We film from the air for broadcast and survey clients, and our crews travel by van. They need a folding eight-rotor camera multirotor, with coaxial rotor pairs in an X, that one person can set up on site.

1. It carries 3.5 kg of camera and gimbal, and measures 800 mm across the motor diagonal.
2. Full thrust is at least 1.7 times the loaded weight. With any one rotor dead it can still be landed under control.
3. It hovers for 10 minutes with the payload on two packs that we already own: 22.2 V, 10 Ah, 50 x 165 x 75 mm and 1.3 kg each. Packs are changed without tools.
4. It weighs no more than 8 kg ready to fly, without payload.
5. With the camera off and the packs on, it folds by hand, without tools and standing on its own feet, to fit a bay 750 x 500 mm and 700 mm high.
6. Our gimbals either clamp to two 12 mm round rails on 155 mm centres or bolt up with four M3 screws on a 32 mm square. The bolted position must shift at least 80 mm fore and aft for balance. We need 350 mm of free height beneath it.
7. It survives a landing at three times its loaded weight on grass, gravel or smooth floors. It flies in dry weather only.
8. A damaged arm or motor can be changed in the field with hand tools and no soldering.
9. It has satellite positioning with a compass, a radio link and a small forward camera for the pilot.
10. We expect to take 100 a year. The maker is a small machine shop that builds by hand from the sheet, tube and bar it keeps in stock, and it will not make moulds or press tools for this job.

# The design

**What the aircraft has to lift and survive**

My mass budget is 6.4 kg without payload. A tally with every screw and lead comes nearer 7.1 kg, so I size for that: 10.6 kg loaded, or 104 N. Eight rotors share it at 13 N each. For the thrust margin I want about 25 N a rotor, which makes 50 N the design load at the end of each arm. The other hard case is the landing: 3 x 104 N on two legs is 156 N a leg.

**Which way the arms fold**

The motors sit 400 mm from the centre, so the arms must break somewhere. Just outside the centre plates, at 140 mm, leaves 260 mm from hinge to motor.

Folding sideways is the obvious way. Two arms swung back along one side cross each other at the same height. Swung fore and aft instead, the motor axes end 718 mm apart and the bells 763 mm overall, too long for the bay. Folding upward fails on height: with 350 mm free under the gimbal, the blade tips would stand about 900 mm above the floor.

So the arms fold down. The pin lies 25 mm under the tube's axis, and a folded blade reaches 25 + 260 + 203 = 488 mm below the arm plane. I set that plane 500 mm above the floor, which also leaves 431 mm under the gimbal face. The blades must first be turned in line with the arm.

The fold limits the propeller too. A 16 inch blade ends 82 mm below the arm plane when folded, under the payload rails. An 18 inch blade would draw less current in hover, but it would end at 56 mm and strike a rail. I take 16 inch; neighbouring tips clear by 566 - 406 = 160 mm.

**A joint that thrust closes**

With the pin under the tube, thrust presses the two end faces together. The moment is 50 N x 260 mm = 13 N m, and the faces meet up to 39 mm above the pin, so they carry about 330 N. The latch carries no thrust.

A threaded sleeve over the joint would foul the low hinge and could be left half done up. I use a sprung plunger instead, lifted 3 mm by a red crossbar. A 25 degree ramp raises it as the arm swings up, and it drops in by itself. Its tapered nose takes up the play.

A half-folded arm must not drop its propellers on someone's hand. Motors and propellers alone give 0.38 kg x 0.26 m, about 1 N m; the whole arm gives 1.1. A disc spring loads two dry phenolic washers with 660 N. At a friction coefficient near 0.27 and 5 mm mean radius, two faces hold 1.8 N m. Lifting the arm then takes about 11 N at the motor.

Both halves are milled from 7075. Each has a 22.8 mm spigot, 40 mm long, bonded into its tube.

**Tubes and plates from stock**

The shop's laminate is phenolic, in sheet and tube. Carbon would be several times stiffer, but isn't stocked. Phenolic doesn't conduct, so a chafed lead can't short on it. Only the legs, which carry no leads, are bought in carbon.

The arms are 25 mm tube with a 1 mm wall. Where the outer spigot ends, 50 N x 195 mm over 435 mm³ gives 22 MPa, which is comfortable against phenolic's 100 or so. Stiffness is the weak side. At 8 GPa the motor rises nearly 4 mm at full thrust, and the arm's first bending mode sits near 28 Hz, below hover speed. Every start passes through it, so the shaking there must be measured before release; a thicker wall would stiffen the arm.

In the centre, two routed plates 2 mm thick stand 31 mm apart. A milled ring holds the arm roots, and a clamp 112 mm out takes the moment. Over the 80 mm between them, the ring sees about 180 N. One thick plate would need separate housings for arms and controllers; the gap takes both.

At 100 a year, everything we make is routed, milled, turned, sawn, bent or laser-cut, apart from the coiled latch springs, an etched power board and its printed nylon cover. Clamps are 6061, slit or split, with M3 bolts.

**Rotors, current and leads**

The motors are bought 4014 outrunners of 400 rpm/V, driving directly. At 0.024 N m per ampere, 30 A give 0.7 N m, which I estimate at 25 N of thrust. Loaded hover needs about 0.36 N m against 0.45 rated. Each motor turns on two 5 x 11 mm bearings.

All eight at 30 A draw 240 A, or 120 A a pack, through 150 A plugs and 125 A fuses. One pack alone can hover the aircraft but can't feed full thrust; its fuse would open, and the aircraft would fall. So a 200 A sensor behind each pack's inlet on the power board measures its current. From these the flight controller is to be set to notice a missing pack, refuse take-off on one and, if one drops out in the air, hold the draw below 125 A and land. Whether it does so before the fuse opens is to be tested on the bench. The power board hangs 25 mm below the bottom plate and is to have a 40 A fuse for each controller; these aren't in the model yet. Controllers stand beside the inner arms.

Six phase wires enter each inner arm through lined ports and end in two keyed sockets at the fold. Each motor lead passes 25 mm above the pin, so folding takes 25 x π/2 = 39 mm of lead. A loose twist in the outer arm stores it; I estimate 44 mm usable, which needs a cycling test.

The satellite receiver stands on 60 mm posts, away from the pack leads. Their field may still turn the compass by up to 6 degrees in loaded hover.

**Payload and feet**

Two 12 mm rails hang in rubber rings on 155 mm centres. An H-shaped aluminium bar hangs from four slit clamps and carries the 32 mm square. It slides 94 mm between the hangers. A 3.5 kg gimbal clamped at the very end of the rails would put about 69 MPa into them at 3 g, so heavy ones belong between the hangers.

The legs are 16 x 12 mm carbon tube, bought cut and drilled, leaning 19 degrees to skids 614 mm apart. Bolts through stub, leg and skid stop them turning.

**Building and mending it**

The bottom plate is dressed first. Bonded inner arms are laid in the ring one by one, and the top plate closes the frame. Landing gears go in from the sides, and a key reaches their bolts through holes in the battery trays once those are fitted. Board, rails, outer arms, avionics and packs follow, propellers last. To change an arm, undo the hinge nut, draw the pin and part two plugs.

**Check against the brief**

- Payload and 800 mm diagonal: met in geometry. At 3 g the gimbal bar sees about 21 MPa, and 6061 yields at about 275.
- Thrust: 200 / 104 = 1.9, to be tested on a bench.
- One rotor dead: to be tested. With its arm and the opposite one limited to 25 N each, 150 N remain. The loaded motors run above their rating, so the pilot must land at once.
- Hover: to be tested. I estimate 65 to 75 A, and 16 Ah then last 13 to 15 minutes.
- Packs without tools: met, by straps and plugs.
- Mass: 6.4 kg budgeted, 7.1 kg by tally; met, to be confirmed on the scales.
- Folded size: met at 648 x 403 x 610 mm. On a slippery floor the legs spread it to about 655 mm. The 12 mm under the blades then shrinks to about 11 mm, so that clearance is to be tested.
- Gimbal interfaces, 94 mm of shift and 431 mm of height: met; about 429 mm remain with loaded legs spread.
- Landing at 3 g: where the skids can slide, the legs meet it by calculation, to be tested; the stubs and skids don't yet. Simple bending gives 156 N x 142 mm / 275 mm³ = 81 MPa. In a phenolic leg, the 147 N along it would be about two thirds of the buckling load, so the bending would more than double and pass the roughly 100 MPa that phenolic bears. A carbon leg of 60 GPa buckles at π² x 60,000 x 2,199 / (4 x 437²) = 1,700 N, so the bending rises only to about 89 MPa, against the 300 MPa I ask of the tube. With the leg sprung out 11 mm, the phenolic stub sees 156 N x 205 mm / 733 mm³ = 44 MPa at its bolt holes. Their edges can see over twice that, about all the material stands, so the stub needs a thicker wall. A skid that lands on the outer end of its foam sees 156 N x 115 mm / 133 mm³ = 135 MPa, which is too much; its core must be stronger, such as a solid aluminium rod. Where the skids grip, the legs work mostly in compression; that is to be tested.
- Field repair: met for an outer arm or a motor, to be tried for an inner arm. With its plugs parted, the ring slackened, and the root clamp's screws and the nearest rail hanger's two bolts out, it slides out between the plates with its clamp and controllers, which a spare brings ready wired. They reach 21.5 mm from the arm's axis and the nearest post leaves 26 mm. The cable tie's head reaches 26.1 mm, so it faces away from that post.
- Positioning, radio and pilot's camera: fitted; heading error to be tested.
- 100 a year without moulds or press tools: met.
- Dry weather: met; the motors are open and must stay out of rain.

design.py (build123d, millimetres) builds the pieces and their assembly, and ends with product, the parts list, where each made piece names the folder of its shop programs. Its other words: bodies: what moves as one, the first standing still; joins: how the copies of a body hold; joints: a tree, each at 0 in the pose drawn; after: joints that move first; holds_by: the pair that keeps a setting, or hand, or load; stops: copies that meet at the end of a range; springs: their two ends; cables: drawn only; order: each copy with the way it comes from, and how far; show: about six seconds of the product at work; carries: the load of its use; yearly: how many are made in a year; spec: the ratings, loads, sizes and flows of such a product; drives: what moves each axis; tools: tool points with their payload; balances: it walks, flies, swims or balances. Part 1 of 3:

FILE: design.py
"""Folding 800 mm coaxial X8 multirotor, standing on its skids with the nose toward +y."""
import math
from collections import defaultdict

from build123d import *


CARBON = "phenolic laminate"
UP = (Align.CENTER, Align.CENTER, Align.MIN)
DOWN = (Align.CENTER, Align.CENTER, Align.MAX)

# Frame. Heights are measured from the plane of the arms, radii from the centre.
ARM_HEIGHT = 500  # above the floor; the blades of a folded arm end 12 short of it
MOTOR_R = 400
PLATE_AF, PLATE_T = 240, 2
GAP = 31  # between the centre plates
DECK = GAP / 2 + PLATE_T
M3, M3_CORE, M3_CLEAR = 3, 2.5, 3.4
SPARE_D = 3  # holes for accessories
MEMBER_D, MEMBER_THREAD, MEMBER_DRILL = 6, 8, 10
MEMBER_AT, TRAY_MEMBER_AT = (42, 112), (91, 50)
# Windows of one eighth of a plate: across a spoke, along it.
TOP_INNER = [(10, 36), (19, 36), (36.5, 53.5), (10, 80)]
TOP_OUTER = [(12, 92), (44, 60), (53, 69), (39, 83), (39, 104), (12, 104)]
TOP_SIDE_INNER = [*TOP_INNER[:3], (25, 65), (10, 65)]
TOP_SIDE_OUTER = [(22, 82), *TOP_OUTER[1:5], (22, 104)]
BOTTOM_INNER = [(10, 36), (19, 36), (31, 48), (19, 60), (10, 58)]
BOTTOM_OUTER = [(10, 69), (28, 63), (42, 77), (40, 93), (26, 100), (10, 94)]
BOTTOM_SIDE_OUTER = [(22, 76), (41, 76), (41, 100), (22, 100)]
TOP_CORNER, BOTTOM_CORNER = 3, 5
SLOT_W = 8
SPOKE_SLOT, ARM_SLOT, SIDE_SLOT = (41, 100), (59, 88), (52, 60)
REAR_SLOT, NOSE_SLOT = (95, 100), (82, 90)
TOP_SPARE, BOTTOM_SPARE = [(50, 90), (10, 80), (10, 111), (0, 111)], [(0, 41), (0, 51)]
VENT_D = 30

# Arms and their clamps
TUBE_D, TUBE_WALL = 25, 1
CLAMP_W, CLAMP_T, CLAMP_BOLT, CLAMP_SLIT = 37, 6, 15.5, 0.6
ROOT_CLAMP_R = 112
HUB_AF, HUB_WALL, HUB_BOLT, HUB_SCREW, HUB_THREAD = 70, 6, 32, 8, 7
INNER_ARM, OUTER_ARM = 98, 216
PIN_HOLE, TIP_PIN = 3.1, 13  # screw tips enter these holes, and clock and retain the tubes
PORT_R, PORT, PORT_CORNER, LINER_WALL = 99.5, (17, 13), 3, 1.5  # the phase wires enter here
TIP_R, TIP_L = 363, 19
TIP_WEB = 1.3
COLLAR_L, COLLAR_H, COLLAR_CROWN = 10, 10, 21
COLLAR_CORNER = 3
COLLAR_BOLT, MOUNT_BOLT = 5, 15  # from the tip clamp's inner end
MOUNT_D, MOUNT_EAR = 43, 4
MOUNT_POST, POST_EAR = 25.5, 6.5
MOUNT_RELIEF, LEAD_X = 10, 12  # one slot clears the motor's shaft and passes its plug
PHASE_PLUG, PHASE_SOCKET_L, PHASE_NOSE, PHASE_Y, POLE_PITCH = (12, 16.2, 5.6), 14, (8, 12, 3.6), 3.3, 5.3  # three 3.5 mm bullets in a housing
MOTOR_LEAD_D, MOTOR_LEAD_Z = 6, 3.6  # three 16 AWG wires in a braided sleeve
GROMMET_T, GROMMET_GRIP = 5, 0.7

# Folding joint; x counts from the plane in which its halves meet
FOLD_R, FOLD_ANGLE = 140, 90
INNER_L, OUTER_L = 16, 25
JOINT_W, JOINT_TOP, JOINT_BOTTOM, JOINT_BEVEL = 30, 17, -15, 5
SPIGOT_L, SPIGOT_BORE, SPIGOT_PIN, BOND_LINE = 40, 19, 15, 0.1  # each tube is bonded over a spigot
SPIGOT_D = TUBE_D - 2 * (TUBE_WALL + BOND_LINE)
WEB, LEAD_IN, WIRE_BORE, WIRE_EDGE = 3, 0.5, 22.5, 0.7
INNER_UNDERCUT, OUTER_UNDERCUT, INNER_HEEL, OUTER_HEEL = 4, 8, (5, -26), (10, -18)  # bevels under the halves
HINGE_Z, HINGE_D, KNUCKLE_R, ROOT_FILLET = -25, 6, 7.5, 3
FORK_W, FORK_BOTTOM, FORK_ROOF, LUG_W, BELLY = 20, -38, -14, 11, 8
# A disc spring draws the pin's head against washer, lug, washer and one ear: 660 N brake the arm with 1.8 N m, against the 1.1 N m of its weight.
WASHER_D, WASHER_BORE, WASHER_T, END_PLAY = 14, 6.2, 1, 0.25
FORK_GAP = LUG_W + 2 * WASHER_T + END_PLAY
DISC_D, DISC_BORE, DISC_T, DISC_H = 12.5, 6.2, 0.7, 0.78  # DIN 2093 A 12.5, as fitted
PIN_PLAY, HEAD_D, KEY_HOLE, KEY_CORNER, KEY_PLAY = 0.04, 10, (8, 10.1), 2, 0.1  # the head's flats slide in the other ear
HEAD_L, SHANK_END, PIN_L = (FORK_W - LUG_W) / 2 - WASHER_T, FORK_W + 0.4, 28.5
M5, RELIEF_D, RELIEF_W, UNDERCUT_R, UNDERCUT_D = 5, 3.8, 1.5, 0.5, 5.2
HOOD_W, HOOD_BACK, HOOD_X, HOOD_UNDER, HOOD_TOP = 11, -10, (1, 13), 17.3, 30
LATCH_X, LATCH_LIFT = 7.5, 3
RAMP_ANGLE, RAMP_RISE = 25, 2  # ramp, nose and chamber are greased, the hinge washers stay dry
TOE_W, TOE_Z = 0.5, 14  # a bevel at the ramp's foot clears the fillet under the hood, so that the halves meet on their flat faces
NOSE_D, NOSE_Z, NOSE_BEVEL, NOSE_TAPER = 4, 14.5, 0.6, 5  # the taper takes up the halves' tolerance and is self-locking
CATCH_D, CATCH_DEPTH, CATCH_DRAW = 4.5, 3, 0.05  # the hole is set outward, so that the taper seats as the bar comes home
CATCH_X = LATCH_X + (CATCH_D - NOSE_D) / 2 + CATCH_DRAW  # the nose bears on the hole's inner side only
CHAMBER_D, PISTON_L, SHANK_D, STEM_HOLE = 6.5, 3, 4, 3.2
SPRING_D, SPRING_WIRE, SPRING_COILS, SPRING_L, SPRING_FREE = 5.8, 0.45, 3.5, 7, 10.5
SPRING_Z = HOOD_UNDER + PISTON_L
CHAMBER_TOP = SPRING_Z + SPRING_L
BAR_D, BAR_L, BAR_Z, BAR_BEVEL, CRADLE_R = 6, 18, 32, 0.8, 3.1
STEM_THREAD = (BAR_Z - 2.5, BAR_Z + 2.5)

# Motor 4014: four M3 on a 25 mm circle, M6 propeller stud
BELL_D, MOTOR_H, BASE_D, BASE_T, MOTOR_PCD = 45, 30, 40, 4, 25
STATOR_D, STACK, SLOTS, POLES, AIR_GAP, MAGNET_T, YOKE_T = 40, 14, 18, 24, 0.25, 1.25, 2
BEARING_TUBE_D, BEARING_TUBE_H = 15, 24
SHAFT_D, BEARING_D, BEARING_W = 5, 11, 5  # size 685
PROP_SEAT_D, STUD_D, STUD_L = 18, 6, 19
DRIVE_PIN_D, DRIVE_PIN_L, DRIVE_PIN_R = 3, 3, 6
NUT_FLANGE, NUT_AF, NUT_H = (16, 2.5), 10, 16
NUT_THREAD, NUT_ROOM = 9, (6.4, 12)  # the stud passes the nylon ring at the thread's end by two pitches
# Propeller 16 x 5.4 inch. Blade rows: radius, leading edge, trailing edge, thickness, angle.
PROP_HUB = (34, 23, 8)
BLADE = [(9, 9, 9, 5.5, 0), (22, 10, 11, 5.5, 9), (36, 11, 16, 4.8, 17), (52, 12.5, 21.5, 4.2, 19), (72, 14, 25, 3.8, 17), (98, 14, 24.5, 3.2, 13),
         (125, 13, 21.5, 2.7, 10), (150, 12, 18, 2.2, 8), (172, 11, 14.5, 1.8, 7), (188, 10, 12, 1.5, 7), (198, 7, 10, 1.2, 6), (203, 1, 9, 0.8, 6)]
UPPER_ANGLES, LOWER_ANGLES = (140, 44, -12, 12), (138.5, 45.5, -2.5, 3)

# Landing gear
SKID_X, SKID_D, SKID_L, SKID_WALL, CORE_WALL = 307, 12, 400, 1, 1
CORE_D = SKID_D - 2 * SKID_WALL - 0.2  # pushed in, and pinned with the skid by one bolt
FOAM_D, FOAM_L, FOAM_Y, FOAM_GRIP = 34, 110, 19, 1.5
CAP_D, CAP_L, CAP_END, CAP_GRIP = 15, 16, 1.5, 0.6
LEG_D, LEG_WALL, LEG_L, LEG_LEAN = 16, 2, 472, 19
LEG_CLAMP_W, LEG_BOLT, LEG_CLAMP_AT = 29, 11, (440, 472)  # along the leg from the skid
STUB_X, STUB_L, STUB_WALL, STUB_COLLAR_T, STUB_CLAMP_X, COLLAR_X = 78, 101, 2.5, 8, (86, 113), (130, 175)
SLIT_W = 2
LEG_PLATE_EDGE, LEG_PLATE_WINDOW = 4, [(140, 10), (165, 10), (165, -20), (140, -20)]
TEE_W, TEE_L, TEE_SHOULDER, TEE_H, NECK_D = 20, 28, 15, 30, 21
TEE_SEAT, TEE_SLIT, TEE_CORNER, NECK_BOLT = 8, 1, 7, 22
TEE_BOLTS = [(-11, 10.5), (0, 0), (11, 10.5), (0, NECK_BOLT)]

# Payload rails: 12 mm tubes on 155 mm centres, the common gimbal mount
RAIL_X, RAIL_Y, RAIL_L = 77.5, -4, 390
RAIL_Z = -54
HANGER_Y, HANGER_W, HANGER_T, HANGER_FOOT, HANGER_SCREWS = 82, 22, 6, (-29, -3, 5), (-17, -25)  # its foot points inboard, clear of the arm
RING_D, RING_BORE, RING_FLANGE = 16, 11, (18, 1.5)
SLIDER, SLIDER_PITCH, SLIDER_SCREW, SLIDER_PLAY, SLIDER_THREAD = (10, 26, 18), 50, 9.5, 0.05, 7  # two on each rail
GIMBAL_W, GIMBAL_T, RUNNER_L, GIMBAL_PAD_D, GIMBAL_HOLES, GIMBAL_VENT, GIMBAL_Y = 20, 6, 64, 60, 32, 20, 6
GIMBAL_Z = RAIL_Z - SLIDER[2] / 2 - GIMBAL_T
SLIDE = HANGER_Y - HANGER_T / 2 - RUNNER_L / 2

# Packs and trays
TRAY_X, TRAY, TRAY_CORNER, TRAY_LIFT = 102.5, (70, 160), 9, 8
TRAY_Z = DECK + TRAY_LIFT
TRAY_SLOT_X, TRAY_SLOT_W, TRAY_SLOTS = 29.5, 7.6, [(0, 25), (-55.5, 33), (55.5, 33)]
TRAY_WINDOW, TRAY_WINDOW_Y = (30, 13), 29
PAD, PAD_HOLE = (46, 152, 6), 7
PACK, PACK_Y, PACK_EDGE = (50, 165, 75), -9, 4
PACK_Z = TRAY_Z + PLATE_T + PAD[2]
STRAP_W, STRAP_T, STRAP_Y = 25, 1.2, 25
PLUG, SOCKET_L, PLUG_Y = (12, 18, 26), 28, (-26, 20)  # 150 A; where plug and socket meet beside the right and the left pack
PLUG_NOSE, PLUG_KEY, PLUG_POLES, PLUG_GRIP = (9, 12, 22), 3, 13, 0.04  # plus is the upper pole
PLUG_X = (PACK[0] + PLUG[0]) / 2
MAIN_D, MAIN_PITCH = 6.3, 6.6  # 8 AWG silicone wire
SLEEVE_WALL, SLEEVE_L, FUSE = 0.65, 15, (7.5, 11, 26)
MAIN_Y = [y - SOCKET_L + 8 for y in PLUG_Y]
BALANCE_PLUG, BALANCE_LEAD, BALANCE_TURN, BALANCE_AT = (18, 7, 6), (4.5, 38), -55, (-18.5, 95)

# Electronics
BOARD_W, BOARD_CORNER, BOARD_T, BOARD_HOLE, BOARD_SCREW = 74, 6, 2, 3.2, 30
STANDOFF_L, STANDOFF_AF, STANDOFF_THREAD = 25, 5.5, 8
BOARD_Z = -DECK - STANDOFF_L
# Bullet connectors on the board. Plus is the thicker one of each pair, so that a pair can't be plugged the wrong way round
OUTLET_D, OUTLET_X, OUTLET_Y = {"plus": 4, "minus": 3.5}, {"plus": 13, "minus": 20.5}, 32.5
OUTLET_L, OUTLET_WALL, OUTLET_FLANGE, OUTLET_PLAY, OUTLET_HEAD = 10, 0.5, (1.1, 1.5), 0.2, (6, 5)
INLET_D, INLET_Y, INLET, INLET_HEAD, BULLET_L = {"plus": 6, "minus": 5.5}, {"plus": 4.8, "minus": -4.8}, (14, 8, 8), (7.5, 12), 9
INLET_X, INLET_LEG_D, INLET_LEG_L, INLET_LEGS = (BOARD_W - INLET[0]) / 2, 2, 3, (4.5, 4.5, 3, 2)
AUX_PAD = (4.8, 33)
CURRENT_SENSOR, CURRENT_SENSOR_X, SENSOR_PAD = (14, 16, 5), 13, (-7.8, 33)  # one behind each pack's inlet
COVER_WALL, COVER_PLAY, COVER_DEPTH, COVER_BOSS, COVER_RECESS, DRAIN_D = 1.2, 0.3, 7.5, 9, 6.4, 3
ESC, ESC_R = (38, 9, TUBE_D), 70
TIE_W, TIE_T, TIE_R = 3.6, 1.2, 80
GPS_PLATE, GPS_POST, PUCK = 68, 30, (50, 10)
POST_L = 60  # the pack leads' field at the compass is 2 uT in loaded hover
IMU = (31, 41, 28)
CONTROLLER, CONTROLLER_Y = (38, 51, 16), 80.5
BUS_PLUG, BUS_TONGUE, BUS_Y, BUS_Z = (14, 13, 8), (4, 9, 4), 98, 6
SERVO_PLUG, SERVO_TONGUE, SERVO_PITCH = (2.4, 8, 8), (1.6, 6, 6), 2.54
RADIO, RADIO_Y = (26, 18, 12), 45.5
REGULATOR, REGULATOR_X = (15, 36, 10), 58.5
XT60, XT60_AT = (16, 24, 8), (33.5, 53.5)
LAMP, LAMP_AT = (7, 14, 6), (-28, 112.5)
CAMERA, LENS, CAMERA_Y, CAMERA_Z = 19, (14, 8), 110, 1.5
BRACKET_T, BRACKET_R, BRACKET_TOP, BRACKET_SCREW, M2_CLEAR = 1.5, 1.5, 5, 4.5, 2.4


def mirrored(points):
    """The points in all four quadrants."""
    return sorted({(sx * x, sy * y) for x, y in points for sx in (1, -1) for sy in (1, -1)})


def on_arm(r, across):
    """Plan place of a point beside the front right arm."""
    return (r - across) * math.sqrt(0.5), (r + across) * math.sqrt(0.5)


def on_leg(along, across):
    """Front-view place of a point beside the right leg."""
    lean = math.radians(LEG_LEAN)
    return SKID_X - along * math.sin(lean) + across * math.cos(lean), FOAM_D / 2 - ARM_HEIGHT + along * math.cos(lean) + across * math.sin(lean)


TRAY_BOLT, NOSE_BOLT = on_arm(ROOT_CLAMP_R, -CLAMP_BOLT), on_arm(ROOT_CLAMP_R, CLAMP_BOLT)
ROOT_BOLTS = mirrored([TRAY_BOLT, NOSE_BOLT])
COLLAR_HOLES = (CLAMP_BOLT, 0, -CLAMP_BOLT)  # the middle bolt passes through the stub
STUB_BOLTS = [(x, y) for x in STUB_CLAMP_X for y in COLLAR_HOLES]
HUB_BOLTS = mirrored([(HUB_BOLT, 0), (0, HUB_BOLT)])
LOWER_HUB_SCREWS = [(s * HUB_BOLT, -s * HUB_SCREW) for s in (1, -1)]
UPPER_HUB_SCREWS = [(y, x) for x, y in LOWER_HUB_SCREWS]
HUB_TAPS = [on_arm(x, -y) for x, y in LOWER_HUB_SCREWS]
TRAY_MEMBERS = [MEMBER_AT[::-1], TRAY_MEMBER_AT]
MEMBERS = mirrored([MEMBER_AT, *TRAY_MEMBERS])
FRAME_HOLES = ROOT_BOLTS + mirrored(STUB_BOLTS) + HUB_BOLTS + MEMBERS
GPS_POSTS = mirrored([(GPS_POST, GPS_POST)])
HANGER_HOLES = mirrored([(RAIL_X + x, HANGER_Y) for x in HANGER_SCREWS])
BRACKET_HOLES = [(0, CAMERA_Y + s * BRACKET_SCREW) for s in (1, -1)]
TRAY_HOLES = [(x - TRAY_X, s * y) for x, y in TRAY_MEMBERS for s in (1, -1)]
KEY_HOLES = [(x - TRAY_X, y) for x, y in STUB_BOLTS + mirrored([TRAY_BOLT]) if x > 0]  # a key reaches the bolts under the tray
MOTOR_HOLES = mirrored([on_arm(MOTOR_PCD / 2, 0)])
GIMBAL_TAPS = mirrored([(GIMBAL_HOLES / 2, GIMBAL_HOLES / 2)])
SLIDER_SCREWS, PINCH_SCREWS = [mirrored([(RAIL_X + s * SLIDER_SCREW, SLIDER_PITCH / 2)]) for s in (-1, 1)]
BOARD_SCREWS = mirrored([(BOARD_SCREW, BOARD_SCREW)])
OUTLETS = {pole: mirrored([(x, OUTLET_Y), (OUTLET_Y, x)]) for pole, x in OUTLET_X.items()}
INLETS = {pole: [(s * INLET_X, y) for s in (1, -1)] for pole, y in INLET_Y.items()}
LEAD_X_LEFT = TRAY_SLOT_X - TRAY_X  # where the left pack's leads pass both plates
MOUNT_X = TIP_R + MOUNT_BOLT - MOTOR_R
LEG_PLATE_HOLES = [(x, z) for x in COLLAR_X for z in COLLAR_HOLES] + [on_leg(at, s * LEG_BOLT) for at in LEG_CLAMP_AT for s in (1, -1)] + [on_leg(LEG_CLAMP_AT[1], 0)]


# ---------------------------------------------------------------- phenolic plates
def windows(fore, side, corner):
    """The cut-outs of a centre plate: one set beside the fore and aft spokes, one beside the side spokes."""
    with BuildSketch(mode=Mode.PRIVATE) as cut:
        for outline in (*fore, *([(v, u) for u, v in reversed(outline)] for outline in side)):
            Polygon(*outline, align=None)
        fillet(cut.vertices(), corner)
        mirror(about=Plane.YZ)
        mirror(about=Plane.XZ)
    return cut.sketch


def radial_slots(span, angles):
    with BuildSketch(mode=Mode.PRIVATE) as cut:
        for angle in angles:
            with Locations(Rot(0, 0, angle) * Pos(sum(span) / 2, 0)):
                SlotCenterToCenter(span[1] - span[0], SLOT_W)
    return cut.sketch


def make_top_plate():
    with BuildPart() as plate:
        with BuildSketch() as outline:
            RegularPolygon(PLATE_AF / 2, 8, major_radius=False, rotation=22.5)
            fillet(outline.vertices(), TOP_CORNER)
            add(windows([TOP_INNER, TOP_OUTER], [TOP_SIDE_INNER, TOP_SIDE_OUTER], TOP_CORNER), mode=Mode.SUBTRACT)
            for span, angles in ((SPOKE_SLOT, (90, 270)), (SIDE_SLOT, (0, 180)), (ARM_SLOT, (45, 135, 225, 315))):
                add(radial_slots(span, angles), mode=Mode.SUBTRACT)
            with Locations(*mirrored([(LEAD_X_LEFT, 0)])):
                SlotOverall(TRAY_SLOTS[0][1], TRAY_SLOT_W, rotation=90, mode=Mode.SUBTRACT)
            with Locations(*FRAME_HOLES, *GPS_POSTS, *UPPER_HUB_SCREWS):
                Circle(M3_CLEAR / 2, mode=Mode.SUBTRACT)
            with Locations(*mirrored(TOP_SPARE)):
                Circle(SPARE_D / 2, mode=Mode.SUBTRACT)
        extrude(amount=PLATE_T)
    return plate.part


def make_bottom_plate():
    with BuildPart() as plate:
        with BuildSketch() as outline:
            RegularPolygon(PLATE_AF / 2, 8, major_radius=False, rotation=22.5)
            fillet(outline.vertices(), TOP_CORNER)
            add(windows([BOTTOM_INNER, BOTTOM_OUTER], [BOTTOM_INNER, BOTTOM_SIDE_OUTER], BOTTOM_CORNER), mode=Mode.SUBTRACT)
            for span, angles in ((REAR_SLOT, (270,)), (NOSE_SLOT, (90,)), (SIDE_SLOT[:1] + (SIDE_SLOT[1] - 2,), (0, 180))):
                add(radial_slots(span, angles), mode=Mode.SUBTRACT)
            with Locations(*mirrored([(LEAD_X_LEFT, 0)])):
                RectangleRounded(*PORT, PORT_CORNER, rotation=90, mode=Mode.SUBTRACT)
            Circle(VENT_D / 2, mode=Mode.SUBTRACT)
            with Locations(*FRAME_HOLES, *HANGER_HOLES, *BRACKET_HOLES, *LOWER_HUB_SCREWS, *BOARD_SCREWS):
                Circle(M3_CLEAR / 2, mode=Mode.SUBTRACT)
            with Locations(*mirrored(BOTTOM_SPARE)):
                Circle(SPARE_D / 2, mode=Mode.SUBTRACT)
        extrude(amount=PLATE_T)
    return plate.part


def make_battery_tray():
    with BuildPart() as tray:
        with BuildSketch():
            RectangleRounded(*TRAY, TRAY_CORNER)
            for y, length in TRAY_SLOTS:
                with Locations((TRAY_SLOT_X, y), (-TRAY_SLOT_X, y)):
                    SlotOverall(length, TRAY_SLOT_W, rotation=90, mode=Mode.SUBTRACT)
            with Locations((0, TRAY_WINDOW_Y), (0, -TRAY_WINDOW_Y)):
                RectangleRounded(*TRAY_WINDOW, BOTTOM_CORNER, mode=Mode.SUBTRACT)
            with Locations(*TRAY_HOLES):
                Circle(M3_CLEAR / 2, mode=Mode.SUBTRACT)
            with Locations(*KEY_HOLES):
                Circle(PAD_HOLE / 2, mode=Mode.SUBTRACT)
        extrude(amount=PLATE_T)
    return tray.part


def make_battery_pad():
    with BuildPart() as pad:
        with BuildSketch():
            RectangleRounded(*PAD[:2], BOTTOM_CORNER)
            with Locations(*TRAY_HOLES, *KEY_HOLES):
                Circle(PAD_HOLE / 2, mode=Mode.SUBTRACT)
        extrude(amount=PAD[2])
    return pad.part


def make_tip_grommet():
    """Sits in the outer arm's mouth and grips both motor leads, which are pushed in from its rim."""
    with BuildPart() as grommet:
        with BuildSketch():
            Circle((TUBE_D + GROMMET_GRIP) / 2 - TUBE_WALL)
            with PolarLocations(MOTOR_LEAD_Z, 2, 90):
                Circle(MOTOR_LEAD_D / 2, mode=Mode.SUBTRACT)
                Rectangle(TUBE_D, MOTOR_LEAD_D / 2, align=(Align.MIN, Align.CENTER), mode=Mode.SUBTRACT)
        extrude(amount=GROMMET_T)
    return grommet.part


def make_socket_grommet():
    """Sits in the inner joint half, and holds both phase sockets against the pull of the motor leads."""
    with BuildPart() as grommet:
        with BuildSketch():
            Circle((WIRE_BORE + GROMMET_GRIP) / 2)
            with Locations((PHASE_Y, 0), (-PHASE_Y, 0)):
                SlotOverall(PHASE_PLUG[1] - GROMMET_GRIP, PHASE_PLUG[2] - GROMMET_GRIP, rotation=90, mode=Mode.SUBTRACT)
        extrude(amount=GROMMET_T)
    return grommet.part


def make_port_liner():
    """Keeps wires off the laminate's edge."""
    with BuildPart() as liner:
        with BuildSketch():
            RectangleRounded(PORT[0] + GROMMET_GRIP, PORT[1] + GROMMET_GRIP, PORT_CORNER + GROMMET_GRIP / 2)
            offset(amount=-LINER_WALL, mode=Mode.SUBTRACT)
        extrude(amount=GROMMET_T)
    return liner.part


def make_receiver_plate():
    with BuildPart() as plate:
        with BuildSketch():
            RectangleRounded(GPS_PLATE, GPS_PLATE, GPS_PLATE / 2 - GPS_POST)
            Circle(GIMBAL_VENT / 2, mode=Mode.SUBTRACT)
            with Locations(*GPS_POSTS):
                Circle(M3_CLEAR / 2, mode=Mode.SUBTRACT)
        extrude(amount=PLATE_T)
    return plate.part


def make_motor_plate():
    with BuildPart() as plate:
        with BuildSketch() as outline:
            Circle(MOUNT_D / 2)
            with Locations((MOUNT_X - MOUNT_EAR, 0)):
                RectangleRounded(MOUNT_EAR - MOUNT_X, 2 * (CLAMP_BOLT + MOUNT_EAR), MOUNT_EAR, align=(Align.MIN, Align.CENTER))
            SlotCenterPoint((MOUNT_POST / 2, 0), (MOUNT_POST, 0), POST_EAR)
            fillet([v for v in outline.vertices() if abs(math.hypot(v.X, v.Y) - MOUNT_D / 2) < 0.01], MOUNT_EAR)
            SlotCenterPoint((LEAD_X / 2, 0), (LEAD_X, 0), MOUNT_RELIEF, mode=Mode.SUBTRACT)
            with Locations(*MOTOR_HOLES, (MOUNT_X, CLAMP_BOLT), (MOUNT_X, -CLAMP_BOLT), (MOUNT_POST, 0)):
                Circle(M3_CLEAR / 2, mode=Mode.SUBTRACT)
        extrude(amount=PLATE_T)
    return plate.part


def make_leg_plate():
    edge, foot = LEG_PLATE_EDGE, LEG_CLAMP_AT[0] - LEG_PLATE_EDGE - 1
    x0, x1, top = COLLAR_X[0] - edge, COLLAR_X[1] + edge, CLAMP_BOLT + edge
    with BuildPart() as plate:
        with BuildSketch() as outline:
            Polygon((x0, top), (x0, -top), on_leg(LEG_CLAMP_AT[1], -LEG_BOLT - edge), on_leg(foot, -LEG_BOLT - edge), on_leg(foot, LEG_BOLT + edge), (x1, -top), (x1, top), align=None)
            Polygon(*LEG_PLATE_WINDOW[::-1], align=None, mode=Mode.SUBTRACT)
            fillet(outline.vertices(), edge)
            with Locations(*LEG_PLATE_HOLES):
                Circle(M3_CLEAR / 2, mode=Mode.SUBTRACT)
        extrude(amount=PLATE_T)
    return plate.part


# ---------------------------------------------------------------- tubes, along x from the origin
def tube(d, wall, length):
    with BuildPart(mode=Mode.PRIVATE) as part:
        with BuildSketch(Plane.YZ):
            Circle(d / 2)
            Circle(d / 2 - wall, mode=Mode.SUBTRACT)
        extrude(amount=length)
    return part.part


INNER_ARM_R, OUTER_ARM_R = FOLD_R - INNER_L - INNER_ARM, FOLD_R + OUTER_L
ARM_END = OUTER_ARM_R + OUTER_ARM
PHASE_MATE = FOLD_R - INNER_L + WEB + GROMMET_T  # where plug and socket meet
STUB_HOLES = [*[((x - STUB_X, 0, 0), (0, 0, 1)) for x in STUB_CLAMP_X], *[((x - STUB_X, 0, 0), (0, 1, 0)) for x in COLLAR_X]]
LEG_HOLES = [((NECK_BOLT - TEE_SEAT, 0, 0), (0, 1, 0)), ((LEG_CLAMP_AT[1] - TEE_SEAT, 0, 0), (0, 0, 1))]
SKID_HOLES = [((SKID_L / 2, 0, 0), (0, 1, 0))]
FOAM_WALL = (FOAM_D - SKID_D + FOAM_GRIP) / 2


def make_inner_arm():
    with BuildPart() as arm:
        add(tube(TUBE_D, TUBE_WALL, INNER_ARM))
        with BuildSketch(Plane.XZ):
            with Locations((PORT_R - INNER_ARM_R, 0)):
                RectangleRounded(*PORT, PORT_CORNER)
        extrude(amount=TUBE_D, both=True, mode=Mode.SUBTRACT)
        with Locations((ROOT_CLAMP_R - INNER_ARM_R, 0)):
            Hole(PIN_HOLE / 2)
    return arm.part


def make_outer_arm():
    with BuildPart() as arm:
        add(tube(TUBE_D, TUBE_WALL, OUTER_ARM))
        with Locations((SPIGOT_PIN, 0)):
            Cylinder(PIN_HOLE / 2, TUBE_D, align=DOWN, mode=Mode.SUBTRACT)
        with Locations((TIP_R + TIP_PIN - OUTER_ARM_R, 0)):
            Hole(PIN_HOLE / 2)
    return arm.part


def pinned_tube(d, wall, length, holes):
    """A tube with cross holes, each given by a point and a direction."""
    with BuildPart() as part:
        add(tube(d, wall, length))
        with Locations(*[Plane(at, z_dir=along) for at, along in holes]):
            Cylinder(M3_CLEAR / 2, 2 * d, mode=Mode.SUBTRACT)
    return part.part


def make_leg_stub():
    return pinned_tube(TUBE_D, STUB_WALL, STUB_L, STUB_HOLES)


def make_leg():
    return pinned_tube(LEG_D, LEG_WALL, LEG_L, LEG_HOLES)


def make_skid():
    return pinned_tube(SKID_D, SKID_WALL, SKID_L, SKID_HOLES)


def make_rail():
    return tube(SKID_D, SKID_WALL, RAIL_L)


def make_skid_core():
    return pinned_tube(CORE_D, CORE_WALL, SKID_L, SKID_HOLES)


def make_foam_sleeve():
    return tube(FOAM_D, FOAM_WALL, FOAM_L)


# ---------------------------------------------------------------- clamps; the tube runs along x
def tube_bore(d, length):
    """A through bore with a lead-in at both mouths."""
    half, r = length / 2, d / 2
    with BuildPart(mode=Mode.PRIVATE) as bore:
        with BuildSketch():
            Polygon((-half, 0), (half, 0), (half, r + LEAD_IN), (half - LEAD_IN, r), (LEAD_IN - half, r), (-half, r + LEAD_IN), align=None)
        revolve(axis=Axis.X)
    return bore.part


def tapped_hole(thread, drilled):
    """A blind M3 hole from the origin toward -z, with the tap drill's point."""
    with BuildPart(mode=Mode.PRIVATE) as hole:
        with BuildSketch(Plane.XZ):
            Polygon((0, 0), (0, -drilled - 0.3 * M3_CORE), (M3_CORE / 2, -drilled), (M3_CORE / 2, -thread), (M3 / 2, -thread), (M3 / 2, 0), align=None)
        revolve(axis=Axis.Z)
    return hole.part


def slit_collar(thickness):
    """A collar of the plates' gap; the bolt at +y pinches it."""
    with BuildPart(mode=Mode.PRIVATE) as collar:
        with BuildSketch(Plane.YZ):
            RectangleRounded(CLAMP_W, GAP, LEAD_IN)
            Rectangle(CLAMP_W, SLIT_W, align=(Align.MIN, Align.CENTER), mode=Mode.SUBTRACT)
        extrude(amount=thickness / 2, both=True)
        add(tube_bore(TUBE_D, thickness), mode=Mode.SUBTRACT)
    return collar.part


def make_boom_clamp():
    """Set screws in its crowns pin the arm; its closed side is screwed to each plate."""
    with BuildPart() as clamp:
        add(slit_collar(CLAMP_T))
        Hole(M3 / 2)
        with Locations((0, CLAMP_BOLT)):
            Hole(M3_CLEAR / 2)
        with Locations(Pos(0, -CLAMP_BOLT, GAP / 2), Pos(0, -CLAMP_BOLT, -GAP / 2) * Rot(180, 0, 0)):
            add(tapped_hole(MEMBER_THREAD, MEMBER_DRILL), mode=Mode.SUBTRACT)
    return clamp.part


def make_stub_collar():
    with BuildPart() as collar:
        add(slit_collar(STUB_COLLAR_T))
        with Locations(*[(0, y) for y in COLLAR_HOLES]):
            Hole(M3_CLEAR / 2)
    return collar.part


def make_tip_clamp():
    """Its slit runs on past the bore to a thin web, so that the bolts of both sides draw it shut."""
    with BuildPart() as clamp:
        with Locations((TIP_L / 2, 0)):
            add(slit_collar(TIP_L))
        with BuildSketch(Plane.YZ):
            SlotOverall(CLAMP_W - 2 * TIP_WEB, SLIT_W)
        extrude(amount=TIP_L, mode=Mode.SUBTRACT)
        for side in (1, -1):  # seats of the collar's bolts
            with BuildSketch(Plane.XY.offset(side * COLLAR_H)):
                with Locations(*mirrored([(0, (COLLAR_CROWN + CLAMP_W) / 2)])):
                    RectangleRounded(2 * COLLAR_L, CLAMP_W, COLLAR_CORNER)
            extrude(amount=side * GAP, mode=Mode.SUBTRACT)
        with Locations(*[(x, side * CLAMP_BOLT) for x in (COLLAR_BOLT, MOUNT_BOLT) for side in (1, -1)]):
            Hole(M3_CLEAR / 2)
        with Locations((TIP_PIN, 0)):
            Hole(M3 / 2)
    return clamp.part


def make_leg_clamp():
    with BuildPart() as clamp:
        with BuildSketch(Plane.YZ):
            with Locations((0, CLAMP_SLIT / 2)):
                Rectangle(LEG_CLAMP_W, (GAP - CLAMP_SLIT) / 2, align=(Align.CENTER, Align.MIN))
            Circle(LEG_D / 2, mode=Mode.SUBTRACT)
        extrude(amount=CLAMP_T / 2, both=True)
        with Locations(*[(0, y, GAP / 2) for y in (LEG_BOLT, 0, -LEG_BOLT)]):
            Hole(M3_CLEAR / 2)
    return clamp.part


def make_hub_connector():
    """Half of the ring that holds the inner ends of all four arms."""
    with BuildPart() as hub:
        with BuildSketch(Plane.XY.offset(CLAMP_SLIT / 2)) as ring:
            RegularPolygon(HUB_AF / 2, 8, major_radius=False, rotation=22.5)
            RegularPolygon(HUB_AF / 2 - HUB_WALL, 8, major_radius=False, rotation=22.5, mode=Mode.SUBTRACT)
            fillet(ring.vertices(), BOTTOM_CORNER + 1)
            with PolarLocations(HUB_BOLT, 4, 45):
                Circle(M3_CLEAR / 2, mode=Mode.SUBTRACT)
        extrude(amount=(GAP - CLAMP_SLIT) / 2)
        for turn in ((0, 90, 0), (90, 0, 0)):
            Cylinder(TUBE_D / 2, 2 * HUB_AF, rotation=turn, mode=Mode.SUBTRACT)
        with Locations(*[(x, y, GAP / 2) for x, y in HUB_TAPS]):
            add(tapped_hole(HUB_THREAD, HUB_THREAD + 2), mode=Mode.SUBTRACT)
    return hub.part


def tapped_post(length):
    with BuildPart() as post:
        Cylinder(MEMBER_D / 2, length, align=UP)
        chamfer(post.edges().filter_by(GeomType.CIRCLE), 0.3)
        with Locations(Pos(0, 0, length), Rot(180, 0, 0)):
            add(tapped_hole(MEMBER_THREAD, MEMBER_DRILL), mode=Mode.SUBTRACT)
    return post.part


def make_cross_member():
    return tapped_post(GAP)


def make_receiver_post():
    return tapped_post(POST_L)


# ---------------------------------------------------------------- folding joint
def joint_section(belly_width, bottom_bevel, hood):
    """The joint seen along the arm."""
    half, far = JOINT_W / 2, 2 * JOINT_W
    side = [(belly_width / 2, -far), (belly_width / 2, JOINT_BOTTOM), (half - bottom_bevel, JOINT_BOTTOM), (half, JOINT_BOTTOM + bottom_bevel), (half, JOINT_TOP - JOINT_BEVEL), (half - JOINT_BEVEL, JOINT_TOP)]
    side += [(HOOD_W / 2, JOINT_TOP), (HOOD_W / 2, far)] if hood else []
    with BuildSketch(mode=Mode.PRIVATE) as section:
        Polygon(*side, *[(-y, z) for y, z in reversed(side)], align=None)
    return section.sketch


def inner_joint_profile():
    with BuildSketch(mode=Mode.PRIVATE) as profile:
        Polygon((-INNER_L, JOINT_TOP), (-INNER_L, INNER_HEEL[1]), (INNER_HEEL[0] - INNER_L, FORK_BOTTOM), (2 - BELLY, FORK_BOTTOM), (0, HINGE_Z - KNUCKLE_R), (0, HOOD_UNDER),
                (HOOD_X[1], HOOD_UNDER), (HOOD_X[1], HOOD_TOP), (HOOD_X[0], HOOD_TOP), (HOOD_BACK, JOINT_TOP), align=None)
        with Locations((0, HINGE_Z)):
            Circle(KNUCKLE_R)
        corners = [(0, HINGE_Z + KNUCKLE_R), (0, HOOD_UNDER), (HOOD_BACK, JOINT_TOP), (0, HINGE_Z - KNUCKLE_R)]
        fillet([profile.vertices().sort_by_distance(corner)[0] for corner in corners], ROOT_FILLET)
        with Locations((LATCH_X, BAR_Z - BAR_D / 2 + CRADLE_R)):
            Circle(CRADLE_R, mode=Mode.SUBTRACT)  # keeps the latch bar across the arm
    return profile.sketch


def outer_joint_profile():
    slope = math.tan(math.radians(RAMP_ANGLE))
    ramp, toe = RAMP_RISE / slope, JOINT_TOP - RAMP_RISE + TOE_W * slope
    with BuildSketch(mode=Mode.PRIVATE) as profile:
        Polygon((TOE_W, toe), (0, TOE_Z), (0, HINGE_Z - KNUCKLE_R), (KNUCKLE_R / 2, HINGE_Z - BELLY), (OUTER_L - OUTER_HEEL[0], HINGE_Z - BELLY), (OUTER_L, OUTER_HEEL[1]),
                (OUTER_L, JOINT_TOP), (ramp, JOINT_TOP), align=None)
        with Locations((0, HINGE_Z)):
            Circle(KNUCKLE_R)
        fillet(profile.vertices().sort_by_distance((0, HINGE_Z + KNUCKLE_R))[0], ROOT_FILLET)
    return profile.sketch


def spigot(shoulder):
    """The spigot of a joint half that runs toward +x."""
    r, end = SPIGOT_D / 2, shoulder + SPIGOT_L
    with BuildPart(mode=Mode.PRIVATE) as part:
        with BuildSketch():
            Polygon((shoulder, 0), (end, 0), (end, r - LEAD_IN), (end - LEAD_IN, r), (shoulder, r), align=None)
        revolve(axis=Axis.X)
    return part.part


def joint_hollows(shoulder):
    """Wire way and hinge hole of a joint half that runs toward +x."""
    r, wide, floor, end = SPIGOT_BORE / 2, WIRE_BORE / 2, shoulder - WEB, shoulder + SPIGOT_L
    with BuildPart(mode=Mode.PRIVATE) as hollow:
        with BuildSketch():
            Polygon((-1, 0), (end, 0), (end, r + LEAD_IN), (end - LEAD_IN, r), (floor + LEAD_IN, r), (floor, r + LEAD_IN), (floor, wide), (WIRE_EDGE, wide), (-1, wide + WIRE_EDGE + 1), align=None)
        revolve(axis=Axis.X)
        with Locations((0, 0, HINGE_Z)):
            Cylinder(HINGE_D / 2, 2 * JOINT_W, rotation=(90, 0, 0))
    return hollow.part


def make_inner_joint():
    with BuildPart() as joint:
        with BuildSketch(Plane.XZ):
            add(inner_joint_profile())
        extrude(amount=JOINT_W / 2, both=True)
        with BuildSketch(Plane.YZ):
            add(joint_section(FORK_W, INNER_UNDERCUT, hood=True))
        extrude(amount=JOINT_W, both=True, mode=Mode.INTERSECT)
        add(spigot(INNER_L), rotation=(0, 0, 180))
        add(joint_hollows(INNER_L), rotation=(0, 0, 180), mode=Mode.SUBTRACT)
        with BuildSketch(Plane.YZ.offset(-BELLY)):  # the fork's floor stops the folded arm
            with Locations((END_PLAY / 2, FORK_ROOF)):
                RectangleRounded(FORK_GAP, JOINT_W, ROOT_FILLET, align=(Align.CENTER, Align.MAX))
        extrude(amount=JOINT_W, mode=Mode.SUBTRACT)
        with BuildSketch(Plane.XZ):
            with Locations((0, HINGE_Z)):
                RectangleRounded(*KEY_HOLE, KEY_CORNER)
        extrude(amount=-JOINT_W, mode=Mode.SUBTRACT)
        with BuildSketch(Plane.XZ):
            with Locations((PORT_R - FOLD_R, 0)):
                RectangleRounded(*PORT, PORT_CORNER)
        extrude(amount=JOINT_W, both=True, mode=Mode.SUBTRACT)
        with Locations((ROOT_CLAMP_R - FOLD_R, 0)):
            Hole(PIN_HOLE / 2)
        with Locations((LATCH_X, 0, JOINT_TOP)):
            Cylinder(CHAMBER_D / 2, CHAMBER_TOP - JOINT_TOP, align=UP, mode=Mode.SUBTRACT)
            Cylinder(STEM_HOLE / 2, JOINT_W, align=UP, mode=Mode.SUBTRACT)
    return joint.part


def make_outer_joint():
    with BuildPart() as joint:
        with BuildSketch(Plane.XZ):
            add(outer_joint_profile())
        extrude(amount=JOINT_W / 2, both=True)
        with BuildSketch(Plane.YZ):
            add(joint_section(LUG_W, OUTER_UNDERCUT, hood=False))
        extrude(amount=JOINT_W, both=True, mode=Mode.INTERSECT)
        add(spigot(OUTER_L))
        add(joint_hollows(OUTER_L), mode=Mode.SUBTRACT)
        with Locations((OUTER_L + SPIGOT_PIN, 0)):
            Cylinder(M3 / 2, TUBE_D, align=DOWN, mode=Mode.SUBTRACT)
        with Locations((CATCH_X, 0, JOINT_TOP)):
            Hole(CATCH_D / 2, CATCH_DEPTH)
    return joint.part


def turned(profile):
    """A round piece about z from its (radius, z) outline."""
    with BuildPart() as part:
        with BuildSketch(Plane.XZ):
            Polygon((0, profile[0][1]), *profile, (0, profile[-1][1]), align=None)
        revolve(axis=Axis.Z)
    return part.part


def hinge_pin_profile():
    r, head, relief = (HINGE_D - PIN_PLAY) / 2, HEAD_D / 2, RELIEF_D / 2
    return [(head, 0), (head, HEAD_L), (r, HEAD_L), (r, SHANK_END - 0.3), (r - 0.3, SHANK_END), (relief, SHANK_END), (relief, SHANK_END + RELIEF_W), (M5 / 2, SHANK_END + RELIEF_W), (M5 / 2, PIN_L - LEAD_IN), (M5 / 2 - LEAD_IN, PIN_L)]


def latch_pin_profile():
    piston, shoulder = (CHAMBER_D - PIN_PLAY) / 2, CHAMBER_TOP - LATCH_LIFT
    tip = NOSE_D / 2 - (HOOD_UNDER - NOSE_Z - NOSE_BEVEL) * math.tan(math.radians(NOSE_TAPER))
    return [(tip - NOSE_BEVEL, NOSE_Z), (tip, NOSE_Z + NOSE_BEVEL), (NOSE_D / 2, HOOD_UNDER), (piston, HOOD_UNDER), (piston, SPRING_Z - 0.3), (piston - 0.3, SPRING_Z), (SHANK_D / 2, SPRING_Z),
            (SHANK_D / 2, shoulder), (M3 / 2, shoulder), (M3 / 2, STEM_THREAD[1] - 0.4), (M3 / 2 - 0.4, STEM_THREAD[1])]


def make_hinge_pin():
    with BuildPart() as pin:
        add(turned(hinge_pin_profile()))
        Box(KEY_HOLE[0] - KEY_PLAY, 2 * HEAD_D, PIN_L, align=UP, mode=Mode.INTERSECT)  # flats
        with Locations((0, 0, HEAD_L + UNDERCUT_R)):
            Torus(UNDERCUT_D / 2 + UNDERCUT_R, UNDERCUT_R, mode=Mode.SUBTRACT)
    return pin.part


def make_latch_pin():
    return turned(latch_pin_profile())


def make_latch_bar():
    with BuildPart() as bar:
        Cylinder(BAR_D / 2, BAR_L, rotation=(90, 0, 0))
        chamfer(bar.edges().filter_by(GeomType.CIRCLE), BAR_BEVEL)
        Hole(M3 / 2)
    return bar.part


def make_latch_spring():
    with BuildPart() as spring:
        Cylinder(SPRING_D / 2, SPRING_L, align=UP)
        Hole(SPRING_D / 2 - SPRING_WIRE)
    return spring.part


# ---------------------------------------------------------------- landing gear and rails
def tee_profile():
    with BuildSketch(mode=Mode.PRIVATE) as profile:
        RectangleRounded(TEE_W, TEE_W, TEE_CORNER)
        Rectangle(TEE_W, TEE_H, align=(Align.CENTER, Align.MIN))
    return profile.sketch


def make_t_fitting():
    """The skid runs along y and the leg along z; two bolts draw the slit shut on the leg, a third pins the leg and a fourth the skid."""
    with BuildPart() as tee:
        with BuildSketch(Plane.XZ):
            add(tee_profile())
        extrude(amount=TEE_L / 2, both=True)
        with BuildSketch(Plane.XY.offset(TEE_SHOULDER)):
            Rectangle(2 * TEE_L, 2 * TEE_L)
            Circle(NECK_D / 2, mode=Mode.SUBTRACT)
        extrude(amount=TEE_H, mode=Mode.SUBTRACT)
        with Locations((0, 0, TEE_H)):
            CounterSinkHole(LEG_D / 2, LEG_D / 2 + LEAD_IN, TEE_H - TEE_SEAT, 90)
        add(tube_bore(SKID_D, TEE_L), rotation=(0, 0, 90), mode=Mode.SUBTRACT)
        Box(TEE_SLIT, TEE_L, TEE_H, align=UP, mode=Mode.SUBTRACT)
        with Locations(*[(0, y, z) for y, z in TEE_BOLTS]):
            Cylinder(M3_CLEAR / 2, TEE_W, rotation=(0, 90, 0), mode=Mode.SUBTRACT)
    return tee.part


HANGER_H = -RAIL_Z - DECK


def hanger_profile():
    (toe, heel, foot), r = HANGER_FOOT, HANGER_W / 2
    with BuildSketch(mode=Mode.PRIVATE) as profile:
        Circle(r)
        Polygon((r, 0), (r, r), (heel, HANGER_H), (toe, HANGER_H), (toe, HANGER_H - foot), (-r, HANGER_H - foot), (-r, 0), align=None)
        fillet(profile.vertices().sort_by_distance((-r, HANGER_H - foot))[0], ROOT_FILLET)
    return profile.sketch


def make_rail_hanger():
    with BuildPart() as hanger:
        with BuildSketch(Plane.YZ):
            add(hanger_profile())
        extrude(amount=HANGER_T / 2, both=True)
        add(tube_bore(RING_D, HANGER_T), mode=Mode.SUBTRACT)
        with Locations(*[(0, y, HANGER_H) for y in HANGER_SCREWS]):
            Hole(M3_CLEAR / 2)
    return hanger.part


def slider_profile():
    with BuildSketch(mode=Mode.PRIVATE) as profile:
        RectangleRounded(*SLIDER[1:], 1)
    return profile.sketch


def make_rail_clamp():
    """A slit collar: the screw at +y pinches it, and both screws carry the gimbal bar."""
    with BuildPart() as clamp:
        with BuildSketch(Plane.YZ):
            add(slider_profile())
            Rectangle(SLIDER[1], SLIT_W, align=(Align.MIN, Align.CENTER), mode=Mode.SUBTRACT)
        extrude(amount=SLIDER[0] / 2, both=True)
        add(tube_bore(SKID_D + SLIDER_PLAY, SLIDER[0]), mode=Mode.SUBTRACT)
        with Locations((0, SLIDER_SCREW, 0)):
            Cylinder(M3_CLEAR / 2, SLIDER[2], align=DOWN, mode=Mode.SUBTRACT)
            Cylinder(M3 / 2, SLIDER[2], align=UP, mode=Mode.SUBTRACT)
        with Locations(Pos(0, -SLIDER_SCREW, -SLIDER[2] / 2) * Rot(180, 0, 0)):
            add(tapped_hole(SLIDER_THREAD, SLIDER_THREAD + 2), mode=Mode.SUBTRACT)
    return clamp.part


def gimbal_bar_outline():
    with BuildSketch(mode=Mode.PRIVATE) as outline:
        Rectangle(2 * RAIL_X, GIMBAL_W)
        Circle(GIMBAL_PAD_D / 2)
        with Locations((RAIL_X, 0), (-RAIL_X, 0)):
            Rectangle(SLIDER[1], RUNNER_L)
        fillet(outline.vertices(), BOTTOM_CORNER)
        Circle(GIMBAL_VENT / 2, mode=Mode.SUBTRACT)
    return outline.sketch


def make_gimbal_bar():
    """An H on four rail clamps. The gimbal's holes are tapped, so that nothing is held behind it."""
    with BuildPart() as bar:
        with BuildSketch():
            add(gimbal_bar_outline())
        extrude(amount=GIMBAL_T)
        with Locations(*SLIDER_SCREWS, *PINCH_SCREWS):
            Hole(M3_CLEAR / 2)
        with Locations(*GIMBAL_TAPS):
            Hole(M3 / 2)
    return bar.part


def make_camera_bracket():
    """A channel that stands on z = 0, with the camera between its cheeks."""
    half, height = CAMERA / 2 + BRACKET_T, GAP / 2 + CAMERA_Z + BRACKET_TOP
    with BuildPart() as bracket:
        with BuildSketch(Plane.XZ):
            RectangleRounded(2 * half, 2 * height, BRACKET_R + BRACKET_T, align=(Align.CENTER, Align.MIN))
            with Locations((0, BRACKET_T)):
                RectangleRounded(CAMERA, 2 * height, BRACKET_R, align=(Align.CENTER, Align.MIN), mode=Mode.SUBTRACT)
            Rectangle(2 * half, 2 * height, mode=Mode.INTERSECT)
        extrude(amount=CAMERA / 2, both=True)
        fillet(bracket.edges().filter_by(Axis.X).group_by(Axis.Z)[-1], TOP_CORNER)
        with Locations((0, BRACKET_SCREW), (0, -BRACKET_SCREW)):
            Hole(M3_CLEAR / 2)
        with Locations((0, 0, GAP / 2 + CAMERA_Z)):
            Cylinder(M2_CLEAR / 2, 2 * half, rotation=(0, 90, 0), mode=Mode.SUBTRACT)
    return bracket.part


def board_outline(grown=0):
    with BuildSketch(mode=Mode.PRIVATE) as outline:
        Rectangle(BOARD_W, BOARD_W)
        chamfer(outline.vertices(), BOARD_CORNER)
        if grown:
            offset(amount=grown)
    return outline.sketch


def outlet_hole(pole):
    return OUTLET_D[pole] + 2 * OUTLET_WALL + OUTLET_PLAY


def make_power_board():
    with BuildPart() as board:
        with BuildSketch():
            add(board_outline())
            for places, d in ((BOARD_SCREWS, BOARD_HOLE), *[(OUTLETS[pole], outlet_hole(pole)) for pole in OUTLETS]):
                with Locations(*places):
                    Circle(d / 2, mode=Mode.SUBTRACT)
            with Locations(*INLETS["plus"], *INLETS["minus"]):
                with GridLocations(*INLET_LEGS):
                    Circle((INLET_LEG_D + OUTLET_PLAY) / 2, mode=Mode.SUBTRACT)
        extrude(amount=BOARD_T)
    return board.part


def make_board_cover():
    """A dish round the underside and the edges of the power board, which lies on z = 0."""
    floor = -COVER_DEPTH - COVER_WALL
    with BuildPart() as cover:
        with BuildSketch(Plane.XY.offset(floor)):
            add(board_outline(COVER_PLAY + COVER_WALL))
        extrude(amount=BOARD_T - floor)
        with BuildSketch(Plane.XY.offset(-COVER_DEPTH)):
            add(board_outline(COVER_PLAY))
        extrude(amount=BOARD_T + COVER_DEPTH, mode=Mode.SUBTRACT)
        with Locations(*BOARD_SCREWS):
            Cylinder(COVER_BOSS / 2, COVER_DEPTH, align=DOWN)
        with Locations(*[Pos(x, y, floor) * Rot(180, 0, 0) for x, y in BOARD_SCREWS]):
            CounterBoreHole(M3_CLEAR / 2, COVER_RECESS / 2, COVER_DEPTH)
        with PolarLocations(BOARD_SCREW, 4, 45):
            Hole(DRAIN_D / 2)
    return cover.part


# ---------------------------------------------------------------- bought: motor and propeller
BEARING_Z = (0.5, BEARING_TUBE_H - BEARING_W)


def make_motor_base():
    with BuildPart() as base:
        with BuildSketch():
            Circle(BASE_D / 2)
            with Locations((0, BASE_D / 2), (0, -BASE_D / 2), (BASE_D / 2, 0)):
                Circle(BASE_D / 8, mode=Mode.SUBTRACT)  # cooling air
            with Locations(*MOTOR_HOLES):
                Circle(M3 / 2, mode=Mode.SUBTRACT)
        extrude(amount=BASE_T)
        Cylinder(BEARING_TUBE_D / 2, BEARING_TUBE_H, align=UP)
        Hole(BEARING_D / 2 - 1)
        Cylinder(BEARING_D / 2, BEARING_Z[0] + BEARING_W, align=UP, mode=Mode.SUBTRACT)
        with Locations((0, 0, BEARING_TUBE_H)):
            Hole(BEARING_D / 2, BEARING_W)
    return base.part

def make_motor_stator():
    tooth = STATOR_D / 2 - BEARING_TUBE_D / 2
    with BuildPart() as stator:
        with Locations((0, 0, MOTOR_H / 2 + 0.5)):
            Cylinder(STATOR_D / 2, STACK)  # laminations
            Cylinder(STATOR_D / 2 - 1.5, STACK + 5)  # coil heads
            Cylinder(BEARING_TUBE_D / 2, MOTOR_H, mode=Mode.SUBTRACT)
            with PolarLocations(STATOR_D / 2, SLOTS):
                Box(1.3 * tooth, 1.2, MOTOR_H, mode=Mode.SUBTRACT)
    return stator.part


def make_motor_bearing():
    with BuildPart() as bearing:
        Cylinder(BEARING_D / 2, BEARING_W, align=UP)
        Hole(SHAFT_D / 2 + 0.02)
    return bearing.part


def make_motor_bell():
    bore, roof = STATOR_D / 2 + AIR_GAP, MOTOR_H - YOKE_T - 1.5
    with BuildPart() as bell:
        with BuildSketch(Plane.XZ):
            Polygon((0, -1.5), (4, -1.5), (4, 0.4), (SHAFT_D / 2, 0.4), (SHAFT_D / 2, BEARING_TUBE_H + 0.1), (3.5, BEARING_TUBE_H + 0.1), (3.5, roof),  # retainer, shaft and shoulder
                    (bore + MAGNET_T, roof), (bore + MAGNET_T, BASE_T + 1), (BELL_D / 2, BASE_T + 1), (BELL_D / 2, roof + 0.5), (BELL_D / 2 - 1.5, roof + YOKE_T),
                    (PROP_SEAT_D / 2, roof + YOKE_T), (PROP_SEAT_D / 2, MOTOR_H), (STUD_D / 2, MOTOR_H), (STUD_D / 2, MOTOR_H + STUD_L), (0, MOTOR_H + STUD_L), align=None)
        revolve(axis=Axis.Z)
        with Locations((0, 0, MOTOR_H / 2 + 0.5)):
            with PolarLocations(bore + MAGNET_T / 2 + 0.2, POLES):
                Box(MAGNET_T + 0.4, 4, STACK)  # magnets
        with BuildSketch(Plane.XY.offset(roof)):
            with PolarLocations((PROP_SEAT_D + STATOR_D) / 4 + 0.5, 6, 30):
                RectangleRounded(8, 10, 3)  # vents
        extrude(amount=YOKE_T, mode=Mode.SUBTRACT)
        with Locations(*[(s * DRIVE_PIN_R, 0, MOTOR_H) for s in (1, -1)]):
            Cylinder(DRIVE_PIN_D / 2, DRIVE_PIN_L, align=UP)
    return bell.part


def make_propeller_nut():
    with BuildPart() as nut:
        Cylinder(NUT_FLANGE[0] / 2, NUT_FLANGE[1], align=UP)
        chamfer(nut.edges().group_by(Axis.Z)[-1], 1)
        with BuildSketch():
            RegularPolygon(NUT_AF / 2, 6, major_radius=False)
        extrude(amount=NUT_H - NUT_AF / 2)
        with Locations((0, 0, NUT_H - NUT_AF / 2)):
            Sphere(NUT_AF / 2 - 0.2)
        Cylinder(STUD_D / 2, NUT_THREAD, align=UP, mode=Mode.SUBTRACT)
        with Locations((0, 0, NUT_THREAD)):
            Cylinder(NUT_ROOM[0] / 2, NUT_ROOM[1] - NUT_THREAD, align=UP, mode=Mode.SUBTRACT)
    return nut.part


def make_propeller_ccw():
    """Turns anticlockwise seen from above."""
    with BuildPart(mode=Mode.PRIVATE) as blade:
        for r, lead, trail, thick, angle in BLADE:
            chord, rise = lead + trail, math.tan(math.radians(angle))
            camber = 0.04 * chord * (r > PROP_HUB[0])

            def skin(back, share):
                y = lead - back * chord
                return y, y * rise + 4 * camber * back * (1 - back) + share * thick
            with BuildSketch(Plane.YZ.offset(r)):
                with BuildLine():
                    Spline(skin(1, 0.06), skin(0.7, 0.33), skin(0.35, 0.5), skin(0.1, 0.34), skin(0, 0.08))
                    Line(skin(0, 0.08), skin(0, -0.08))
                    Spline(skin(0, -0.08), skin(0.1, -0.34), skin(0.35, -0.5), skin(0.7, -0.33), skin(1, -0.06))
                    Line(skin(1, -0.06), skin(1, 0.06))
                make_face()
        loft()
    with BuildPart() as propeller:
        with BuildSketch():
            RectangleRounded(*PROP_HUB[:2], 6)
        extrude(amount=PROP_HUB[2] / 2, both=True)
        with PolarLocations(0, 2):
            add(blade.part)
        Hole(STUD_D / 2 + 0.05)
        with PolarLocations(DRIVE_PIN_R, 2):
            Hole(DRIVE_PIN_D / 2 + 0.05)
    return propeller.part


def make_propeller_cw():
    with BuildPart() as propeller:
        add(make_propeller_ccw())
        mirror(about=Plane.XZ, mode=Mode.REPLACE)
    return propeller.part


# ---------------------------------------------------------------- bought: packs and electronics
def case(size, edge):
    with BuildPart(mode=Mode.PRIVATE) as box:
        Box(*size, align=UP)
        fillet(box.edges().filter_by(Axis.Z), edge)
        chamfer(box.edges().group_by(Axis.Z)[-1], edge / 2)
    return box.part


def make_pack():
    with BuildPart() as pack:
        Box(*PACK, align=UP)
        fillet(pack.edges(), PACK_EDGE)
        with BuildSketch(Plane.XZ.offset(13 - PACK[1] / 2)):  # seam of the end cap over the cell tabs
            with Locations((0, PACK[2] / 2)):
                Rectangle(PACK[0] + 2, PACK[2] + 2)
                RectangleRounded(PACK[0] - 1.5, PACK[2] - 1.5, PACK_EDGE, mode=Mode.SUBTRACT)
        extrude(amount=1.5, mode=Mode.SUBTRACT)
    return pack.part


def make_strap():
    """Wound round tray, pack and plug; z = 0 is the tray's underside."""
    edge, bulge, side, top = TRAY[0] / 2, PLUG_X + PLUG[0] / 2, PACK[0] / 2, PACK_Z - TRAY_Z + PACK[2]
    with BuildPart() as strap:
        with BuildSketch(Plane.XZ):
            with BuildSketch(mode=Mode.PRIVATE) as inside:
                Polygon((-edge, 0), (bulge, 0), (bulge, PLATE_T + PLUG[2]), (side, top), (-side, top), (-edge, PLATE_T), align=None)
                fillet(inside.vertices().group_by(Axis.Y)[-1], PACK_EDGE)
            offset(inside.sketch, STRAP_T, mode=Mode.ADD)
            add(inside.sketch, mode=Mode.SUBTRACT)
        extrude(amount=STRAP_W / 2, both=True)
    return strap.part


def pack_nose(grip):
    """Two bevels at the minus pole key it."""
    with BuildPart(mode=Mode.PRIVATE) as nose:
        with Locations((0, -PLUG_NOSE[1] / 2, PLUG[2] / 2)):
            Box(PLUG_NOSE[0] + grip, PLUG_NOSE[1], PLUG_NOSE[2] + grip)
        chamfer(nose.edges().filter_by(Axis.Y).group_by(Axis.Z)[0], PLUG_KEY)
    return nose.part


def make_pack_plug():
    """Its nose points to -y, into the socket."""
    with BuildPart() as plug:
        with Locations((0, PLUG[1] / 2)):
            add(case(PLUG, 1.5))
        add(pack_nose(PLUG_GRIP))
    return plug.part


def make_pack_socket():
    with BuildPart() as socket:
        with Locations((0, -SOCKET_L / 2)):
            add(case((PLUG[0], SOCKET_L, PLUG[2]), 1.5))
        add(pack_nose(0), mode=Mode.SUBTRACT)
    return socket.part


def make_pack_fuse():
    """Hangs from z = 0, in the plus lead."""
    with BuildPart() as fuse:
        with BuildSketch():
            SlotOverall(FUSE[1], FUSE[0], rotation=90)
        extrude(amount=-FUSE[2])
    return fuse.part


def make_lead_sleeve():
    """Stretched over a pair of pack leads where they pass tray and top plate."""
    with BuildPart() as sleeve:
        with BuildSketch():
            SlotCenterToCenter(MAIN_PITCH, MAIN_D + 2 * SLEEVE_WALL, rotation=90)
            SlotCenterToCenter(MAIN_PITCH, MAIN_D, rotation=90, mode=Mode.SUBTRACT)
        extrude(amount=-SLEEVE_L)
    return sleeve.part


def bullet_plug(d, head):
    """Its sprung pin points to -z."""
    with BuildPart() as plug:
        Cylinder((d + PLUG_GRIP) / 2, BULLET_L, align=DOWN)
        chamfer(plug.edges().group_by(Axis.Z)[0], LEAD_IN)
        Cylinder(head[0] / 2, head[1], align=UP)
    return plug.part


def outlet_socket(d):
    """Sunk through the board, on which its flange stands."""
    with BuildPart() as socket:
        Cylinder(d / 2 + OUTLET_FLANGE[0], OUTLET_FLANGE[1], align=UP)
        Cylinder(d / 2 + OUTLET_WALL, OUTLET_L - OUTLET_FLANGE[1], align=DOWN)
        Hole(d / 2)
    return socket.part


def inlet_socket(d):
    """Stands on the board by six legs, with its mouth toward +x."""
    with BuildPart() as socket:
        Box(*INLET, align=UP)
        with GridLocations(*INLET_LEGS):
            Cylinder(INLET_LEG_D / 2, INLET_LEG_L, align=DOWN)
        with Locations(Pos(INLET[0] / 2, 0, INLET[2] / 2) * Rot(0, 90, 0)):
            Hole(d / 2, BULLET_L + 1)
    return socket.part


def phase_housing(length):
    """A three-pole housing from x = 0."""
    with BuildPart(mode=Mode.PRIVATE) as housing:
        with BuildSketch(Plane.YZ):
            SlotOverall(*PHASE_PLUG[1:])
        extrude(amount=length)
    return housing.part
